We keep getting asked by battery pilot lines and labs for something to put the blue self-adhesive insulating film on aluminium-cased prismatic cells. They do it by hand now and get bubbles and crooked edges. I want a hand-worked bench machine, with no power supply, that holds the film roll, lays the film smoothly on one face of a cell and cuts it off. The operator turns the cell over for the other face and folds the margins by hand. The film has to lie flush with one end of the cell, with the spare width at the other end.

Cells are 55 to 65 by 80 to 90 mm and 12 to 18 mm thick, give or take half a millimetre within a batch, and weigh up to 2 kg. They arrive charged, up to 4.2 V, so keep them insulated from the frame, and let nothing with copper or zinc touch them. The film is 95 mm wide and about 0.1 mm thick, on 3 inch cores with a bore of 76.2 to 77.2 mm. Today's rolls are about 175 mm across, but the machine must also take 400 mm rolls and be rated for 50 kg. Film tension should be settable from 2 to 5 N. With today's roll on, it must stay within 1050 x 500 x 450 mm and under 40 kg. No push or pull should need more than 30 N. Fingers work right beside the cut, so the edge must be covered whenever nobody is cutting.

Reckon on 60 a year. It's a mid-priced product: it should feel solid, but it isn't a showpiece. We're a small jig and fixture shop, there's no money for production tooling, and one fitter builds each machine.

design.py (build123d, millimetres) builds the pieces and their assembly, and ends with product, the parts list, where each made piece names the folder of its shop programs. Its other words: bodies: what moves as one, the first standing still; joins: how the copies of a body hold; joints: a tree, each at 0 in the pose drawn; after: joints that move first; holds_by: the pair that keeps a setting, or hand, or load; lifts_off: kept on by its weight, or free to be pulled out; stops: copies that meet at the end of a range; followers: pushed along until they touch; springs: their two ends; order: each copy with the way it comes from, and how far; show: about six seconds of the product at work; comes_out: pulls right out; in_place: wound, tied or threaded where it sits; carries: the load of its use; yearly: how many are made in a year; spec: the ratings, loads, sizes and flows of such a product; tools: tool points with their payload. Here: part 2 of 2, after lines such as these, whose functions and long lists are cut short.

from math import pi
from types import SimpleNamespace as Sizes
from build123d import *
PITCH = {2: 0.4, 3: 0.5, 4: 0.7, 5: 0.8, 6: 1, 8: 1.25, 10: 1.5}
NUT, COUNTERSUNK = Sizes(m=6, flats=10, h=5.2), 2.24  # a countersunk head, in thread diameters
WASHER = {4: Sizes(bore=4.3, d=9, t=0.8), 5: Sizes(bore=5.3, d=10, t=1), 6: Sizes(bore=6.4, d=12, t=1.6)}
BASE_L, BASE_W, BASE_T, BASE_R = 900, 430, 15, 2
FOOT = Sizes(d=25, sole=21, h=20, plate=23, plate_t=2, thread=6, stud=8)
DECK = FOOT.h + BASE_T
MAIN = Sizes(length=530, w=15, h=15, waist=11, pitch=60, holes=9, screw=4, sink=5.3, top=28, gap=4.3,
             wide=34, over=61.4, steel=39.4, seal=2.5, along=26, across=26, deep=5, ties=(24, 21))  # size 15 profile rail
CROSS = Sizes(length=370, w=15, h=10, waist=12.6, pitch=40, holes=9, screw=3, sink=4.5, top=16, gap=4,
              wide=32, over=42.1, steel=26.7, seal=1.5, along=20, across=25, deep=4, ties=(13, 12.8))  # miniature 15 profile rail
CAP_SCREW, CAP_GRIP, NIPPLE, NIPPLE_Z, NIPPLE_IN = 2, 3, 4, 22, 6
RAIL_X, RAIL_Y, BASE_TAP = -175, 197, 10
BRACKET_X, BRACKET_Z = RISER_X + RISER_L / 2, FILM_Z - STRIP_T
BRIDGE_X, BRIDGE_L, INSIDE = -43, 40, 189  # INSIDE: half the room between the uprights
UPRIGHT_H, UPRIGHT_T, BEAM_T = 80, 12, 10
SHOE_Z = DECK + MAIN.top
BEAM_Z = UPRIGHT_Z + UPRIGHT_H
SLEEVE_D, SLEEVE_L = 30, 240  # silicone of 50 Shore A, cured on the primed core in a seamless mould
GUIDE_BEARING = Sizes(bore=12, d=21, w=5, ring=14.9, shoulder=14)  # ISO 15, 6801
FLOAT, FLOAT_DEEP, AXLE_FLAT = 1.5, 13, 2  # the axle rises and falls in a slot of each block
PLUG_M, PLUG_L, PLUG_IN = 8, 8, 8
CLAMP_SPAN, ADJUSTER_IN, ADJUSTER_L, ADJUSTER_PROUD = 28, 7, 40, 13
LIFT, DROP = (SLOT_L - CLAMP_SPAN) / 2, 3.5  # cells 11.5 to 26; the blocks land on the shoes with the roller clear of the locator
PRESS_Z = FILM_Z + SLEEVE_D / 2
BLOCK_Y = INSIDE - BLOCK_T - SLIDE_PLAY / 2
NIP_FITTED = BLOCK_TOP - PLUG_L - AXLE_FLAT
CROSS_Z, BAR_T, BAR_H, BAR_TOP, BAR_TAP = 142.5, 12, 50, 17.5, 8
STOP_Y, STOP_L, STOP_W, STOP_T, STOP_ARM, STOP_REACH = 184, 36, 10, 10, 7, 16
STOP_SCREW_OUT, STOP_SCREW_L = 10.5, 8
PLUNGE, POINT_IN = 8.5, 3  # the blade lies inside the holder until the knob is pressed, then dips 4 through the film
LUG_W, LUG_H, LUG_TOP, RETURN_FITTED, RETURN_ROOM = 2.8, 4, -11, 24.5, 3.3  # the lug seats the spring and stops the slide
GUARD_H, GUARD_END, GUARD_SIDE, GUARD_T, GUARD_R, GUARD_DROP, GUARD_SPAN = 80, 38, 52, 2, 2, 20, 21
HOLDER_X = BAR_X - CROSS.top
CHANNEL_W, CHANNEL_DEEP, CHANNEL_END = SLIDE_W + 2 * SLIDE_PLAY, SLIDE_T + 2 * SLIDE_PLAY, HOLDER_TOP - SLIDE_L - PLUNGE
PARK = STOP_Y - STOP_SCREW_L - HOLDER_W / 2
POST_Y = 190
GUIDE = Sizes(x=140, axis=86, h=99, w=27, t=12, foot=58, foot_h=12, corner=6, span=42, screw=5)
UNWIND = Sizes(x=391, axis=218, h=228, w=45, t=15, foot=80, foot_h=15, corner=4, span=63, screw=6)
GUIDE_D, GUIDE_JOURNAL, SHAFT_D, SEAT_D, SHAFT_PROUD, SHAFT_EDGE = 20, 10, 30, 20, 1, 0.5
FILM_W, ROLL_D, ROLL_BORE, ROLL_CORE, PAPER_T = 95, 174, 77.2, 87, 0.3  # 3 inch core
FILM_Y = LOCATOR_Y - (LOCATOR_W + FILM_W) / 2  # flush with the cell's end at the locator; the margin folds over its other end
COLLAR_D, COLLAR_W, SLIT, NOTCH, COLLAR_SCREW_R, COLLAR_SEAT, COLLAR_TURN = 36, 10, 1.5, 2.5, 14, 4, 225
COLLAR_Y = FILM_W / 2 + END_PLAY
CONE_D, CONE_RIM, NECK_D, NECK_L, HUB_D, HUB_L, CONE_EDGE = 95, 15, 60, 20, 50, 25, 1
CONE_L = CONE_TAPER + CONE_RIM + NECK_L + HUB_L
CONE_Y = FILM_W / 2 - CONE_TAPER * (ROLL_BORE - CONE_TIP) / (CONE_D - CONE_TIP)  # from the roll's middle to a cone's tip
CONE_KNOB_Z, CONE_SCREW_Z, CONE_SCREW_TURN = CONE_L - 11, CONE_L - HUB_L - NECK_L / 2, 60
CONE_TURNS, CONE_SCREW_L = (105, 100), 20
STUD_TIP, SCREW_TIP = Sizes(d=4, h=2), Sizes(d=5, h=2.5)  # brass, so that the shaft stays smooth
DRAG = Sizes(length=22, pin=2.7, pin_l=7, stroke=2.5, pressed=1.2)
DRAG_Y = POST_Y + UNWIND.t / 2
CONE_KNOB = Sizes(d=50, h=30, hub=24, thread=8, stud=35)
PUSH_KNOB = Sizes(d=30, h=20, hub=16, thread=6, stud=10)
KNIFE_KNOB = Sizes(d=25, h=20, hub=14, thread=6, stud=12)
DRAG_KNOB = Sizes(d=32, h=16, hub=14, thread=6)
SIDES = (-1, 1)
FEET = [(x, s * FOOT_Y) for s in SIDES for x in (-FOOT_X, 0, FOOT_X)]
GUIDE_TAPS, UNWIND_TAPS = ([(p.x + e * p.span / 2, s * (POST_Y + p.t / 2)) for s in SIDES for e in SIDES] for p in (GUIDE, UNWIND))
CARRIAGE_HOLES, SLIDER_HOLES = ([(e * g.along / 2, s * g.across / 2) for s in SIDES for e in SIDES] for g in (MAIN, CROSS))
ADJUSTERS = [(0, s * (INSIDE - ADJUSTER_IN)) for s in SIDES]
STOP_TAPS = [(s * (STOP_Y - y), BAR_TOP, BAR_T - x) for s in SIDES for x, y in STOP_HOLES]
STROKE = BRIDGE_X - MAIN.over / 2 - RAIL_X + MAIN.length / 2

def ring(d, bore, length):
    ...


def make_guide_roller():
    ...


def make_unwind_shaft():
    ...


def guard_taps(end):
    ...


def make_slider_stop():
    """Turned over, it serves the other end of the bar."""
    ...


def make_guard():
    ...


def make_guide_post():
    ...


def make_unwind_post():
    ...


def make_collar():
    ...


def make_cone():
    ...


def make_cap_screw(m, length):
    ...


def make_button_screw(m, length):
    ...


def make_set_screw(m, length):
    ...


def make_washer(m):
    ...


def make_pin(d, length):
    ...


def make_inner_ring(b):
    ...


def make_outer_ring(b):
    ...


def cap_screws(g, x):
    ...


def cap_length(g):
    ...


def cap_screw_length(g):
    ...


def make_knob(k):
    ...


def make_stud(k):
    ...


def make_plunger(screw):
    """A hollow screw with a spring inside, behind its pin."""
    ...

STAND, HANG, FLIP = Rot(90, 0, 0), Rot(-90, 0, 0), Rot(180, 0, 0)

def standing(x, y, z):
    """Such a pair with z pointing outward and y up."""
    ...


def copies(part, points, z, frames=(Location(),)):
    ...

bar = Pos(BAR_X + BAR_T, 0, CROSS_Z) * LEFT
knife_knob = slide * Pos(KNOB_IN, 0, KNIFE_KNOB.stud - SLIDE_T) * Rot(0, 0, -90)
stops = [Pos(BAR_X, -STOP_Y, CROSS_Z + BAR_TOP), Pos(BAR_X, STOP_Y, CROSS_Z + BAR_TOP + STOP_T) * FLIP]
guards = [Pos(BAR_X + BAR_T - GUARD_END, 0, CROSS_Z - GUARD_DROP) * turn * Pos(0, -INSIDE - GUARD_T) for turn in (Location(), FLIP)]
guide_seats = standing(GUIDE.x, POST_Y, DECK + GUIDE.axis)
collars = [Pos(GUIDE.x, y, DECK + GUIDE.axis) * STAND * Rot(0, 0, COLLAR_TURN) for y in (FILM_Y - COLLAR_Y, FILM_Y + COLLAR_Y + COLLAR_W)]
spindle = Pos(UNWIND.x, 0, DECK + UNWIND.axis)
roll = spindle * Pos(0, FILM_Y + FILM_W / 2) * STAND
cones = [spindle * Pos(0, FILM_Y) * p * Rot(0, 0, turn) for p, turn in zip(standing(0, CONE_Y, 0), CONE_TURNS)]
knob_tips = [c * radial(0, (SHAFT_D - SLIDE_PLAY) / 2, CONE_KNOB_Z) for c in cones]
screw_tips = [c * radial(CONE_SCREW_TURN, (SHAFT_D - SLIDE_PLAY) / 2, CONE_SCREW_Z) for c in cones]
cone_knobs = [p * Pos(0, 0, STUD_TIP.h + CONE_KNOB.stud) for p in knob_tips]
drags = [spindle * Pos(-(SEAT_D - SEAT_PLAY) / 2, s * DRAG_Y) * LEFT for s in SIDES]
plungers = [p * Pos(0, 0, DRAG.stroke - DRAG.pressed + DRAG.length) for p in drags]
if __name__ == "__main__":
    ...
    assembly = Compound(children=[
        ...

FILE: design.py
        knife_knob * make_knob(KNIFE_KNOB),  # Knife knob-1
        knife_knob * make_stud(KNIFE_KNOB),  # Knife stud-1
        *[p * make_slider_stop() for p in stops],  # Slider stop
        *[bar * Pos(p) * HANG * Pos(0, 0, STOP_T) * make_cap_screw(3, 16) for p in STOP_TAPS],  # Slider stop screw
        *[p * Pos(-STOP_SCREW_OUT, 0, STOP_T / 2) * STAND * make_set_screw(4, STOP_SCREW_L) for p in stops],  # Stroke screw
        *[p * make_guard() for p in guards],  # Guard
        *[bar * Pos(p) * Rot(0, 90 * e, 0) * Pos(0, 0, GUARD_T) * make_button_screw(4, 8) for e in (1, -1) for p in guard_taps(e)],  # Guard screw
        *[p * make_guide_post() for p in standing(GUIDE.x, POST_Y, DECK)],  # Guide post
        *copies(make_washer(5), GUIDE_TAPS, DECK + GUIDE.foot_h),  # Guide post washer
        *copies(make_cap_screw(5, 25), GUIDE_TAPS, DECK + GUIDE.foot_h + WASHER[5].t),  # Guide post screw
        *[p * make_outer_ring(GUIDE_BEARING) for p in guide_seats],  # Guide bearing outer
        *[p * make_inner_ring(GUIDE_BEARING) for p in guide_seats],  # Guide bearing inner
        Pos(GUIDE.x, 0, DECK + GUIDE.axis) * STAND * make_guide_roller(),  # Guide roller-1
        *[p * make_collar() for p in collars],  # Collar
        *[p * Pos(COLLAR_SCREW_R, COLLAR_SEAT, COLLAR_W / 2) * HANG * make_cap_screw(3, 12) for p in collars],  # Collar screw
        *[Pos(UNWIND.x, y, DECK) * STAND * make_unwind_post() for y in (-POST_Y, POST_Y + UNWIND.t)],  # Unwind post
        *copies(make_washer(6), UNWIND_TAPS, DECK + UNWIND.foot_h),  # Unwind post washer
        *copies(make_cap_screw(6, 30), UNWIND_TAPS, DECK + UNWIND.foot_h + WASHER[6].t),  # Unwind post screw
        spindle * STAND * make_unwind_shaft(),  # Unwind shaft-1
        *[p * make_cone() for p in cones],  # Cone
        *[p * make_knob(CONE_KNOB) for p in cone_knobs],  # Cone knob
        *[p * make_stud(CONE_KNOB) for p in cone_knobs],  # Cone stud
        *[p * make_pin(STUD_TIP.d, STUD_TIP.h) for p in knob_tips],  # Cone stud tip
        *[p * Pos(0, 0, SCREW_TIP.h + CONE_SCREW_L) * make_cap_screw(10, CONE_SCREW_L) for p in screw_tips],  # Cone screw
        *[p * make_pin(SCREW_TIP.d, SCREW_TIP.h) for p in screw_tips],  # Cone screw tip
        roll * ring(ROLL_CORE, ROLL_BORE, FILM_W),  # Roll core-1
        roll * ring(ROLL_D, ROLL_CORE, FILM_W),  # Film-1
        *[roll * Pos(0, 0, z) * ring(ROLL_D, ROLL_CORE, PAPER_T) for z in (FILM_W, -PAPER_T)],  # Side paper
        plungers[0] * make_plunger(make_cap_screw(DRAG_KNOB.thread, DRAG.length)),  # Drag screw-1
        drags[0] * make_pin(DRAG.pin, DRAG.pin_l),  # Drag screw tip-1
        plungers[1] * Pos(0, 0, -DRAG_KNOB.h / 2) * make_knob(DRAG_KNOB),  # Drag knob-1
        plungers[1] * make_plunger(make_set_screw(DRAG_KNOB.thread, DRAG.length)),  # Drag stud-1
        drags[1] * make_pin(DRAG.pin, DRAG.pin_l),  # Drag stud tip-1
    ])


def made(folder, material="aluminium 6061-T6", finish="aluminium", **more):
    return {"folder": folder, "material": material, "finish": finish, **more}


def standard(name, finish="stainless steel"):
    return {"bought": name, "finish": finish}


def unit(name, material, finish, grams, **more):
    return {"bought": name, "material": material, "finish": finish, "grams": grams, **more}


def male(m, length):
    return [{"male": True, "d": m, "pitch": PITCH[m], "from": [0, 0, 0], "to": [0, 0, -length]}]


def female(m, mouths, way, depth):
    return [{"male": False, "d": m, "pitch": PITCH[m], "from": p, "to": Vector(p) + Vector(way) * depth} for p in mouths]


def carriage_threads(g, holes):
    ends = [t for e in SIDES for t in female(CAP_SCREW, cap_screws(g, e * g.steel / 2), (-e, 0, 0), 2 * CAP_GRIP)]
    return female(g.screw, [(x, y, g.top) for x, y in holes], DOWN, g.deep) + ends


def knob_pieces(word, k, grams, tip=""):
    name = f"five-lobe knob {k.d}, M{k.thread}x{k.stud} stud{tip}"
    return {f"{word} knob": unit(name, "PA6-GF30", "black plastic", grams),
            f"{word} stud": unit(name, "stainless steel", "stainless steel", grams / 2, threads=male(k.thread, k.stud))}


def n(piece, last=1, first=1):
    return [f"{piece}-{i}" for i in range(first, last + 1)]


def put(names, way=None, travel=40):
    return {"put": names, "from": list(way), "travel": travel} if way else {"put": names}


def turns(mm, m=6):
    """The degrees that move a screw so far."""
    return 360 * mm / PITCH[m]


def to_post(side, reach):
    """The room between a post and a piece that reaches so far from the film's middle."""
    return POST_Y - side * FILM_Y - reach


def outward(turn, side):
    """The way of a radius, turned from the x axis of a piece that stands on the near or far side."""
    return Vector(-side, 0, 0).rotate(Axis.Y, side * turn)


UP, DOWN, NEAR, FAR, PLATEN_SIDE, ROLL_SIDE = (0, 0, 1), (0, 0, -1), (0, -1, 0), (0, 1, 0), (-1, 0, 0), (1, 0, 0)
ENDS, HANDS = ((1, NEAR), (2, FAR)), ((1, "near", -1), (2, "far", 1))
RAIL_UNIT = "profile rail and carriage 15, standard, 530 long, 11.4 kN"
CROSS_UNIT = "profile rail and carriage miniature 15, standard, 370 long, 4.61 kN"
ROLL_UNIT = f"roll of PET insulating film {FILM_W} wide on a 3 inch core, with side papers"
PLUNGER_UNIT = "spring plunger M6 x 22, nylon pin, heavy spring, 14 to 37 N"
DRAG_UNIT = f"socket head {PLUNGER_UNIT}"
CONE_PIECES = knob_pieces("Cone", CONE_KNOB, 30, " with brass tip")
CONE_SCREW_UNIT = "socket screw M10x20 with brass tip"
FOOT_UNIT = "rubber foot with stud 25 x 20, M6 x 8, 70 Shore, 40 kg"
LAMINATE = ("phenolic laminate", "#c0703c plastic")
CARRIAGES = n("Carriage", 2) + n("Carriage cap", 4) + n("Carriage wiper", 4) + n("Carriage screw", 4) + n("Grease nipple", 2)
SLIDER = n("Slider") + n("Slider cap", 2) + n("Slider wiper", 2) + n("Slider screw", 4)
ROLL = n("Roll core") + n("Film") + n("Side paper", 2)
SPINDLE_Z = DECK + UNWIND.axis
AWAY = 300  # the bridge stands beyond the platen while the cell is loaded or the strip is set

product = {
    "name": "Manual film wrapper for prismatic cells",
    "yearly": 60,
    "pieces": {
        "Base": made("base"),
        "End stop": made("end_stop", "PA6 cast", "#dcdcc0 plastic"),
        "Home stop": made("home_stop"),
        "Buffer": made("buffer", "rubber PU", "grey rubber"),
        "Strike plate": made("strike_plate", "stainless steel 430", "stainless steel"),
        "Platen": made("platen", *LAMINATE),
        "Riser": made("riser", "phenolic laminate", "#b0583f plastic"),
        "Strip bracket": made("strip_bracket"),
        "Cutting strip": made("cutting_strip", "UHMW-PE", "#b0583f plastic"),
        "Locator": made("locator", *LAMINATE),
        "Shoe": made("shoe"),
        "Upright": made("upright"),
        "Beam": made("beam"),
        "Near block": made("near_block"),
        "Far block": made("far_block"),
        "Nip spring": made("nip_spring", "stainless steel 304", "stainless steel"),
        "Roller axle": made("roller_axle", "stainless steel 303", "stainless steel"),
        "Roller core": made("roller_core"),
        "Roller sleeve": made("roller_sleeve", "silicone", "grey rubber"),
        "Cross bar": made("cross_bar"),
        "Knife holder": made("knife_holder"),
        "Blade slide": made("blade_slide", "stainless steel 304", "stainless steel"),
        "Back plate": made("back_plate", "stainless steel 304", "stainless steel"),
        "Return spring": made("return_spring", "stainless steel 304", "stainless steel"),
        "Slider stop": made("slider_stop"),
        "Guard": made("guard", "stainless steel 304", "stainless steel"),
        "Guide post": made("guide_post"),
        "Guide roller": made("guide_roller", "stainless steel 303", "stainless steel"),
        "Collar": made("collar"),
        "Unwind post": made("unwind_post"),
        "Unwind shaft": made("unwind_shaft", "stainless steel 303", "stainless steel"),
        "Cone": made("cone", "free-cutting steel 11SMnPb30", "nickel"),
        "Foot": unit(FOOT_UNIT, "rubber", "black rubber", 9),
        "Foot stud": unit(FOOT_UNIT, "zinc steel", "zinc steel", 8, threads=male(FOOT.thread, -FOOT.stud)),
        "Rail": unit(RAIL_UNIT, "bearing steel", "ground steel", 770),
        "Carriage": unit(RAIL_UNIT, "bearing steel", "ground steel", 165, threads=carriage_threads(MAIN, CARRIAGE_HOLES)),
        "Carriage cap": unit(RAIL_UNIT, "acetal (POM)", "#1f8a62 plastic", 5,
                             threads=female(NIPPLE, [(-cap_length(MAIN) / 2, 0, NIPPLE_Z)], ROLL_SIDE, cap_length(MAIN))),
        "Carriage wiper": unit(RAIL_UNIT, "acetal (POM)", "#c0352b plastic", 2),
        "Grease nipple": unit(RAIL_UNIT, "steel", "nickel", 1.5, threads=male(NIPPLE, NIPPLE_IN)),
        "Carriage screw": unit(RAIL_UNIT, "steel", "blackened steel", 0.4, threads=male(CAP_SCREW, cap_screw_length(MAIN))),
        "Cross rail": unit(CROSS_UNIT, "bearing steel", "ground steel", 390),
        "Slider": unit(CROSS_UNIT, "bearing steel", "ground steel", 53, threads=carriage_threads(CROSS, SLIDER_HOLES)),
        "Slider cap": unit(CROSS_UNIT, "acetal (POM)", "#1f8a62 plastic", 2.4),
        "Slider wiper": unit(CROSS_UNIT, "acetal (POM)", "#a01c28 plastic", 0.6),
        "Slider screw": unit(CROSS_UNIT, "stainless steel", "stainless steel", 0.3, threads=male(CAP_SCREW, cap_screw_length(CROSS))),
        "Blade": unit("spear-point film slitting blade 27 x 9 x 0.5, hardened", "stainless steel 420", "stainless steel", 0.8),
        **knob_pieces("Push", PUSH_KNOB, 10),
        **knob_pieces("Knife", KNIFE_KNOB, 6),
        **CONE_PIECES,
        "Cone stud tip": unit(CONE_PIECES["Cone knob"]["bought"], "brass", "brass", 0.2),
        "Cone screw": unit(CONE_SCREW_UNIT, "steel", "blackened steel", 25, threads=male(10, CONE_SCREW_L)),
        "Cone screw tip": unit(CONE_SCREW_UNIT, "brass", "brass", 0.4),
        "Drag knob": unit("five-lobe knob 32, M6 threaded bush", "PA6-GF30", "black plastic", 8, threads=female(6, [(0, 0, 0)], UP, DRAG_KNOB.h / 2)),
        "Drag stud": unit(PLUNGER_UNIT, "stainless steel", "stainless steel", 3.5, threads=male(6, DRAG.length)),
        "Drag stud tip": unit(PLUNGER_UNIT, "PA6", "white plastic", 0.05),
        "Drag screw": unit(DRAG_UNIT, "stainless steel", "stainless steel", 6.5, threads=male(6, DRAG.length)),
        "Drag screw tip": unit(DRAG_UNIT, "PA6", "white plastic", 0.05),
        "Home magnet": standard("MAGNET 10x10", "nickel"),
        "Roll core": unit(ROLL_UNIT, "ABS", "white plastic", 130, prop=True),
        "Film": unit(ROLL_UNIT, "PET", "#6879bd plastic", 2200, prop=True),
        "Side paper": unit(ROLL_UNIT, "paper", "white plastic", 4, prop=True),
        **{f"Press bearing {race}": standard("BEARING 688") for race in ("inner", "outer")},
        **{f"Guide bearing {race}": standard("BEARING 6801") for race in ("inner", "outer")},
        **dict.fromkeys(("Shoe screw", "Strip screw"), standard("ISO4762 M4x12")),
        **dict.fromkeys(("Lock nut", "Knob nut"), standard("ISO4032 M6")),
        **dict.fromkeys(("Cross rail screw", "Collar screw"), standard("ISO4762 M3x12")),
        **dict.fromkeys(("Slot screw", "Bar screw", "Upright screw"), standard("ISO4762 M4x16")),
        **dict.fromkeys(("Platen washer", "Bracket washer", "Guide post washer"), standard("ISO7089 M5")),
        "Platen screw": standard("ISO4762 M5x30"),
        "Unwind post screw": standard("ISO4762 M6x30"),
        "Rail screw": standard("ISO4762 M4x16", "blackened steel"),
        "End stop screw": standard("ISO4762 M3x20"),
        "Slider stop screw": standard("ISO4762 M3x16"),
        "Locator screw": standard("ISO4762 M4x20"),
        "Bracket screw": standard("ISO4762 M5x20"),
        "Strike screw": standard("ISO10642 M2x18"),
        "Datum pin": standard("ISO2338 4x12"),
        "Home stop screw": standard("ISO4762 M4x25"),
        "Beam screw": standard("ISO4762 M5x12"),
        "Guide post screw": standard("ISO4762 M5x25", "blackened steel"),
        "Adjusting screw": unit(f"socket screw M6x{ADJUSTER_L}, threaded to the head", "stainless steel", "stainless steel", 10, threads=male(6, ADJUSTER_L)),
        "Holder screw": standard("ISO7380 M3x8"),
        "Blade screw": standard("ISO7380 M3x4"),
        "Back screw": standard("ISO7380 M3x6"),
        "Guard screw": standard("ISO7380 M4x8"),
        "Stroke screw": standard("ISO4026 M4x8"),
        "Spring plug": standard("ISO4026 M8x8"),
        "Slot washer": standard("ISO7089 M4"),
        "Unwind post washer": standard("ISO7089 M6"),
    },
    "bodies": {
        "frame": ["Base-1"],  # the home stops slide in their slots until their screws are tightened
        "bridge": CARRIAGES + n("Shoe", 2) + n("Shoe screw", 8) + n("Upright", 2) + n("Upright screw", 4) + n("Beam screw", 4)
        + n("Strike plate", 2) + n("Strike screw", 4) + ["Beam-1", "Push knob-1", "Push stud-1"],
        "strip": ["Strip bracket-1", "Cutting strip-1"] + n("Strip screw", 4),
        "head": ["Near block-1", "Far block-1", "Cross bar-1", "Cross rail-1"] + n("Slot washer", 8) + n("Slot screw", 8)
        + n("Spring plug", 2) + n("Nip spring", 2) + n("Bar screw", 4) + n("Cross rail screw", CROSS.holes)
        + n("Slider stop", 2) + n("Slider stop screw", 4) + n("Stroke screw", 2) + n("Guard", 2) + n("Guard screw", 4),
        "axle": ["Roller axle-1"] + n("Press bearing inner", 2),
        "press roller": ["Roller core-1", "Roller sleeve-1"] + n("Press bearing outer", 2),
        "knife": SLIDER + n("Holder screw", 4) + n("Back screw", 2) + ["Knife holder-1", "Back plate-1", "Return spring-1"],
        "blade": ["Blade slide-1", "Blade-1", "Knob nut-1", "Knife knob-1", "Knife stud-1"] + n("Blade screw", 2),
        "guide roller": ["Guide roller-1"] + n("Guide bearing inner", 2),
        "spindle": ["Unwind shaft-1"] + ROLL,  # the roll is pinched between the cones, and slides off after either
        **{f"{end} {body}": [f"{piece}-{i}" for piece in pieces] for i, end, _ in HANDS for body, pieces in (
            ("adjuster", ("Adjusting screw",)), ("lock nut", ("Lock nut",)), ("collar", ("Collar", "Collar screw")), ("cone", ("Cone",)),
            ("cone screw", ("Cone screw", "Cone screw tip")), ("knob", ("Cone knob", "Cone stud", "Cone stud tip")))},
        "drag screw": ["Drag screw-1"], "near drag pin": ["Drag screw tip-1"],
        "drag knob": ["Drag knob-1", "Drag stud-1"], "far drag pin": ["Drag stud tip-1"],
    },
    "joins": [
        *[[pin, "Base-1", "press"] for pin in n("Datum pin", 4)],
        *[[f"{piece}-{i}", f"Home stop-{i}", "glue"] for i in (1, 2) for piece in ("Home magnet", "Buffer")],
        *[[copy, "Roller core-1", "press"] for copy in n("Press bearing outer", 2)], ["Roller sleeve-1", "Roller core-1", "overmould"],
        *[[f"Stroke screw-{i}", f"Slider stop-{i}", "glue"] for i in (1, 2)], ["Push stud-1", "Beam-1", "glue"],  # thread locker
        ["Spring plug-1", "Near block-1", "glue"], ["Spring plug-2", "Far block-1", "glue"], ["Drag stud-1", "Drag knob-1", "glue"],  # likewise
        *[[copy, "Guide roller-1", "press"] for copy in n("Guide bearing inner", 2)],
    ],
    "joints": [
        {"name": "travel", "type": "slide", "on": "frame", "moves": "bridge", "at": [BRIDGE_X, -RAIL_Y, SHOE_Z], "axis": PLATEN_SIDE, "range": [0, STROKE],
         "holds_by": ["Home magnet-1", "Strike plate-1"]},
        {"name": "strip", "type": "slide", "on": "frame", "moves": "strip", "at": [BRACKET_X, FILM_Y, BRACKET_Z], "axis": UP, "range": [-DROP, LIFT],
         "after": {"travel": AWAY}, "holds_by": ["Bracket washer-1", "Strip bracket-1"]},  # its two screws are slackened first
        # The head is let down by hand until the roller lies level on the strip; a turn and a half of each adjuster then sets the float
        {"name": "height", "type": "slide", "on": "bridge", "moves": "head", "at": [BRIDGE_X, -INSIDE, PRESS_Z], "axis": UP, "range": [-DROP, LIFT],
         "after": {"strip": -DROP, "near adjuster": turns(LIFT), "far adjuster": turns(LIFT)},
         "holds_by": ["Slot washer-1", "Upright-1"]},  # all eight slot screws clamp it, and are slackened first
        *[joint for (i, end, _), (_, y) in zip(HANDS, ADJUSTERS) for joint in (
            {"name": f"{end} adjuster", "type": "screw", "on": "bridge", "moves": f"{end} adjuster", "at": [BRIDGE_X, y, BEAM_Z], "axis": UP,
             "pitch": PITCH[6], "range": [turns(-DROP), turns(ADJUSTER_L)], "comes_out": True,
             "after": {f"{end} lock nut": turns(DROP), "strip": -DROP, "height": -DROP}},
            {"name": f"{end} lock nut", "type": "screw", "on": f"{end} adjuster", "moves": f"{end} lock nut", "at": [BRIDGE_X, y, BEAM_Z + BEAM_T],
             "axis": UP, "pitch": PITCH[6], "range": [0, turns(ADJUSTER_PROUD - NUT.h)]})],
        {"name": "float", "type": "slide", "on": "head", "moves": "axle", "at": [BRIDGE_X, 0, PRESS_Z], "axis": UP, "range": [-FLOAT, FLOAT]},
        {"name": "press roller", "type": "hinge", "on": "axle", "moves": "press roller", "at": [BRIDGE_X, 0, PRESS_Z], "axis": NEAR},
        {"name": "cut", "type": "slide", "on": "head", "moves": "knife", "at": [HOLDER_X, PARK, CROSS_Z], "axis": NEAR, "range": [0, 2 * PARK]},
        {"name": "plunge", "type": "slide", "on": "knife", "moves": "blade", "at": [HOLDER_X, PARK, CROSS_Z], "axis": DOWN, "range": [0, PLUNGE]},
        {"name": "guide roller", "type": "hinge", "on": "frame", "moves": "guide roller", "at": [GUIDE.x, 0, DECK + GUIDE.axis], "axis": FAR},
        {"name": "unwind", "type": "hinge", "on": "frame", "moves": "spindle", "at": [UNWIND.x, 0, SPINDLE_Z], "axis": NEAR,
         "lifts_off": True, "holds_by": ["Drag screw tip-1", "Unwind shaft-1"]},  # the drag knob's tip brakes it too
        *[{"name": f"{end} collar", "type": "slide", "on": "guide roller", "moves": f"{end} collar", "axis": (0, s, 0),
           "at": [GUIDE.x, FILM_Y + s * COLLAR_Y, DECK + GUIDE.axis], "range": [-2 * COLLAR_Y, to_post(s, COLLAR_Y + COLLAR_W)],
           "holds_by": [f"Collar-{i}", "Guide roller-1"]} for i, end, s in HANDS],  # its clamp screw is slackened first
        *[{"name": f"{end} cone", "type": "slide", "on": "spindle", "moves": f"{end} cone", "at": [UNWIND.x, FILM_Y + s * CONE_Y, SPINDLE_Z],
           "axis": (0, s, 0), "range": [0, to_post(s, CONE_Y + CONE_L)],  # it slides right off once the shaft is lifted out
           "after": {f"{end} knob": 360, f"{end} cone screw": 360}, "holds_by": [f"Cone stud tip-{i}", "Unwind shaft-1"]} for i, end, s in HANDS],
        *[{"name": f"{end} {screw}", "type": "screw", "on": f"{end} cone", "moves": f"{end} {screw}", "at": [UNWIND.x, FILM_Y + s * (CONE_Y + z), SPINDLE_Z],
           "axis": outward(CONE_TURNS[i - 1] + turn, s), "pitch": PITCH[m], "range": [0, 360 * ((d - SHAFT_D) / 2 / PITCH[m] + 1)], "comes_out": True}
          for i, end, s in HANDS for screw, z, turn, m, d in (
              ("knob", CONE_KNOB_Z, 0, CONE_KNOB.thread, HUB_D), ("cone screw", CONE_SCREW_Z, CONE_SCREW_TURN, 10, NECK_D))],
        *[joint for drag, (_, end, s) in zip(("drag screw", "drag knob"), HANDS) for joint in (
            {"name": drag, "type": "screw", "on": "frame", "moves": drag, "at": [UNWIND.x - UNWIND.w / 2, s * DRAG_Y, SPINDLE_Z], "axis": PLATEN_SIDE,
             "pitch": PITCH[6], "range": [turns(DRAG.pressed - DRAG.stroke), turns((UNWIND.w - SEAT_D) / 2)], "comes_out": True},
            {"name": f"{end} drag pin", "type": "slide", "on": drag, "moves": f"{end} drag pin", "at": [UNWIND.x - SEAT_D / 2, s * DRAG_Y, SPINDLE_Z],
             "axis": PLATEN_SIDE, "range": [-DRAG.pressed, DRAG.stroke - DRAG.pressed]})],
    ],
    "followers": [
        {"joint": "float", "between": ["Roller sleeve-1", "Cutting strip-1"], "toward": -1},
        {"joint": "near drag pin", "between": ["Drag screw tip-1", "Unwind shaft-1"], "toward": -1},
        {"joint": "far drag pin", "between": ["Drag stud tip-1", "Unwind shaft-1"], "toward": -1},
    ],
    "springs": [
        *[{"copy": f"Nip spring-{i}", "from": ["head", [BRIDGE_X, s * (BLOCK_Y + PLUG_IN), PRESS_Z + AXLE_FLAT + NIP_FITTED]],
           "to": ["axle", [BRIDGE_X, s * (BLOCK_Y + PLUG_IN), PRESS_Z + AXLE_FLAT]]} for i, _, s in HANDS],
        {"copy": "Return spring-1", "from": ["knife", [HOLDER_X - CHANNEL_DEEP / 2, PARK, CROSS_Z + LUG_TOP]],
         "to": ["blade", [HOLDER_X - CHANNEL_DEEP / 2, PARK, CROSS_Z + LUG_TOP + RETURN_FITTED]]},
    ],
    "stops": [
        {"joint": "travel", "at": 0, "between": ["Strike plate-1", "Buffer-1"]},
        {"joint": "travel", "at": STROKE, "between": ["Carriage wiper-1", "End stop-1"]},
        *[{"joint": "strip", "at": at, "between": ["Strip bracket-1", "Bracket screw-1"]} for at in (-DROP, LIFT)],
        *[{"joint": "float", "at": at, "between": ["Roller axle-1", "Near block-1"]} for at in (-FLOAT, FLOAT)],
        *[{"joint": "plunge", "at": at, "between": ["Blade slide-1", "Knife holder-1"]} for at in (0, PLUNGE)],
        {"joint": "height", "at": -DROP, "between": ["Near block-1", "Shoe-1"]},
        {"joint": "height", "at": LIFT, "between": ["Slot screw-2", "Upright-1"]},
        *[stop for i, end, s in HANDS for stop in (
            {"joint": f"{end} cone", "at": 0, "between": [f"Cone-{i}", "Roll core-1"]},
            {"joint": f"{end} cone", "at": to_post(s, CONE_Y + CONE_L), "between": [f"Cone-{i}", f"Unwind post-{i}"]},
            {"joint": f"{end} collar", "at": -2 * COLLAR_Y, "between": n("Collar", 2)},
            {"joint": f"{end} collar", "at": to_post(s, COLLAR_Y + COLLAR_W), "between": [f"Collar-{i}", f"Guide post-{i}"]})],
        {"joint": "cut", "at": 0, "between": ["Knife holder-1", "Stroke screw-2"]},
        {"joint": "cut", "at": 2 * PARK, "between": ["Knife holder-1", "Stroke screw-1"]},
    ],
    "order": [
        put(["Base-1"]), put(n("Foot", len(FEET)) + n("Foot stud", len(FEET)), DOWN), put(n("Datum pin", 4), UP),
        put(n("Rail", 2), UP), put(n("Rail screw", 2 * MAIN.holes), UP), put(CARRIAGES, ROLL_SIDE, 180),
        put(n("Strike plate", 2), ROLL_SIDE), put(n("Strike screw", 4), ROLL_SIDE), put(n("End stop", 4), UP), put(n("End stop screw", 8), UP),
        {"group": "platen", "steps": [put(["Platen-1"]), put(["Locator-1"], UP), put(n("Locator screw", 2), DOWN, 50)]},
        put(["@platen"], UP), put(["Riser-1"], UP), put(n("Platen washer", 6), UP), put(n("Platen screw", 6), UP, 60),
        put(["Strip bracket-1"], UP), put(n("Bracket washer", 2), ROLL_SIDE), put(n("Bracket screw", 2), ROLL_SIDE),
        put(["Cutting strip-1"], UP), put(n("Strip screw", 4), UP),
        *[step for i, _ in ENDS for step in (
            {"group": f"leg {i}", "steps": [put([f"Upright-{i}"]), put([f"Shoe-{i}"], DOWN), put(n("Upright screw", 2 * i, 2 * i - 1), DOWN)]},
            put([f"@leg {i}"], UP))],
        # The empty bridge is aligned and tightened first; the head is made to its width at the bar screws, and slid in under the beam
        put(n("Shoe screw", 8), UP, 100), put(["Beam-1"], UP), put(n("Beam screw", 4), UP), put(["Push knob-1", "Push stud-1"], UP),
        {"group": "head", "steps": [
            put(["Roller core-1"]), {"put": ["Roller sleeve-1"], "in_place": "poured"}, put(["Roller axle-1"], NEAR, 350),
            *[put([f"Press bearing inner-{i}", f"Press bearing outer-{i}"], way) for i, way in ENDS],
            put(["Near block-1"], NEAR), put(["Far block-1"], FAR), put(["Cross bar-1"], PLATEN_SIDE), put(n("Bar screw", 4), PLATEN_SIDE),
            put(n("Nip spring", 2), UP), put(n("Spring plug", 2), UP),
            put(["Cross rail-1"], PLATEN_SIDE), put(n("Cross rail screw", CROSS.holes), PLATEN_SIDE), put(SLIDER, FAR, 60)]},
        put(["@head"], PLATEN_SIDE, 100),
        *[put(n(piece, 4 * i, 4 * i - 3), way) for i, way in ENDS for piece in ("Slot washer", "Slot screw")],
        *[step for i, _ in ENDS for step in (
            {"group": f"adjuster {i}", "steps": [put([f"Adjusting screw-{i}"]), put([f"Lock nut-{i}"], DOWN)]}, put([f"@adjuster {i}"], UP),
            {"group": f"home stop {i}", "steps": [put([f"Home stop-{i}"]), put([f"Home magnet-{i}"], PLATEN_SIDE), put([f"Buffer-{i}"], PLATEN_SIDE)]},
            put([f"@home stop {i}"], UP))],
        {"group": "knife", "steps": [
            put(["Blade slide-1"]), put(["Blade-1"], PLATEN_SIDE), put(n("Blade screw", 2), PLATEN_SIDE),
            put(["Knife holder-1"], PLATEN_SIDE), put(["Return spring-1"], ROLL_SIDE),
            put(["Back plate-1"], ROLL_SIDE), put(n("Back screw", 2), ROLL_SIDE)]},
        put(["@knife"], PLATEN_SIDE), put(n("Holder screw", 4), PLATEN_SIDE),
        put(n("Home stop screw", 4), UP),  # tightened with the blade over the middle of its groove
        put(n("Slider stop", 2), UP), put(n("Slider stop screw", 4), UP),
        {"group": "knife knob", "steps": [put(["Knife knob-1", "Knife stud-1"]), put(["Knob nut-1"], DOWN)]}, put(["@knife knob"], UP),
        *[put(names, way) for i, way in ENDS for names in ([f"Stroke screw-{i}"], [f"Guard-{i}"], n("Guard screw", 2 * i, 2 * i - 1))],
        {"group": "guide", "steps": [
            put(["Guide roller-1"]), *[put([f"Collar-{i}"], way, 180) for i, way in ENDS], put(n("Collar screw", 2), outward(COLLAR_TURN + 90, -1)),
            *[put(names, way) for i, way in ENDS for names in ([f"Guide bearing inner-{i}", f"Guide bearing outer-{i}"], [f"Guide post-{i}"])]]},
        put(["@guide"], UP), put(n("Guide post washer", 4), UP), put(n("Guide post screw", 4), UP),
        put(n("Unwind post", 2), UP), put(n("Unwind post washer", 4), UP), put(n("Unwind post screw", 4), UP),
        {"group": "spindle", "steps": [
            put(["Unwind shaft-1"]), put(["Cone-2"], FAR, 170), put(ROLL, NEAR, 280), put(["Cone-1"], NEAR, 200),
            *[step for i, side, turn in zip((1, 2), SIDES, CONE_TURNS) for step in (
                put([f"Cone knob-{i}", f"Cone stud-{i}", f"Cone stud tip-{i}"], outward(turn, side)),
                put([f"Cone screw-{i}", f"Cone screw tip-{i}"], outward(turn + CONE_SCREW_TURN, side)))]]},
        put(["@spindle"], UP),
        put(["Drag screw-1", "Drag screw tip-1"], PLATEN_SIDE), put(["Drag stud-1", "Drag stud tip-1"], PLATEN_SIDE), put(["Drag knob-1"], PLATEN_SIDE),
    ],
    "show": [
        {"move": {"travel": AWAY, "press roller": AWAY * 360 / (pi * SLEEVE_D)}, "seconds": 1.2},
        {"move": {"unwind": 160, "guide roller": 160 * ROLL_D / GUIDE_D}, "seconds": 1.3},
        {"move": {"travel": 0, "press roller": 0}, "seconds": 1.5},
        {"move": {"plunge": PLUNGE}, "seconds": 0.3},
        {"move": {"cut": 2 * PARK}, "seconds": 1},
        {"move": {"plunge": 0}, "seconds": 0.3},
        {"move": {"cut": 0}, "seconds": 0.7},
    ],
    "carries": [{"on": ["Unwind shaft-1"], "newtons": 500}, {"on": ["Platen-1"], "newtons": 270}],
    "spec": {
        "size": [BASE_L / 2 + UNWIND.x + ROLL_D / 2, BASE_W, SPINDLE_Z + ROLL_D / 2], "grams": 36000,
        "volts": 0, "amps": 0, "watts_lost": 0,
        "mates": [["Cone-1", "3 inch film core"], ["Cone-2", "3 inch film core"], ["Platen-1", "flat seat 65 x 90"]],
        "swap": {"pull": UP, "grip": "Unwind shaft-1", "release": "drag screw", "live": False, "tools": True},  # the drag knob is backed off too
        "work": [{"drive": "travel", "by": "hand", "out": "travel", "travel": 360, "newtons": 25},
                 {"drive": "cut", "by": "hand", "out": "cut", "travel": 300, "newtons": 10}],
        "loads": [{"on": "Roller core-1", "newtons": 250, "way": UP}],  # the springs press with 55 N; this is an oversize cell that takes up all the float
    },
}
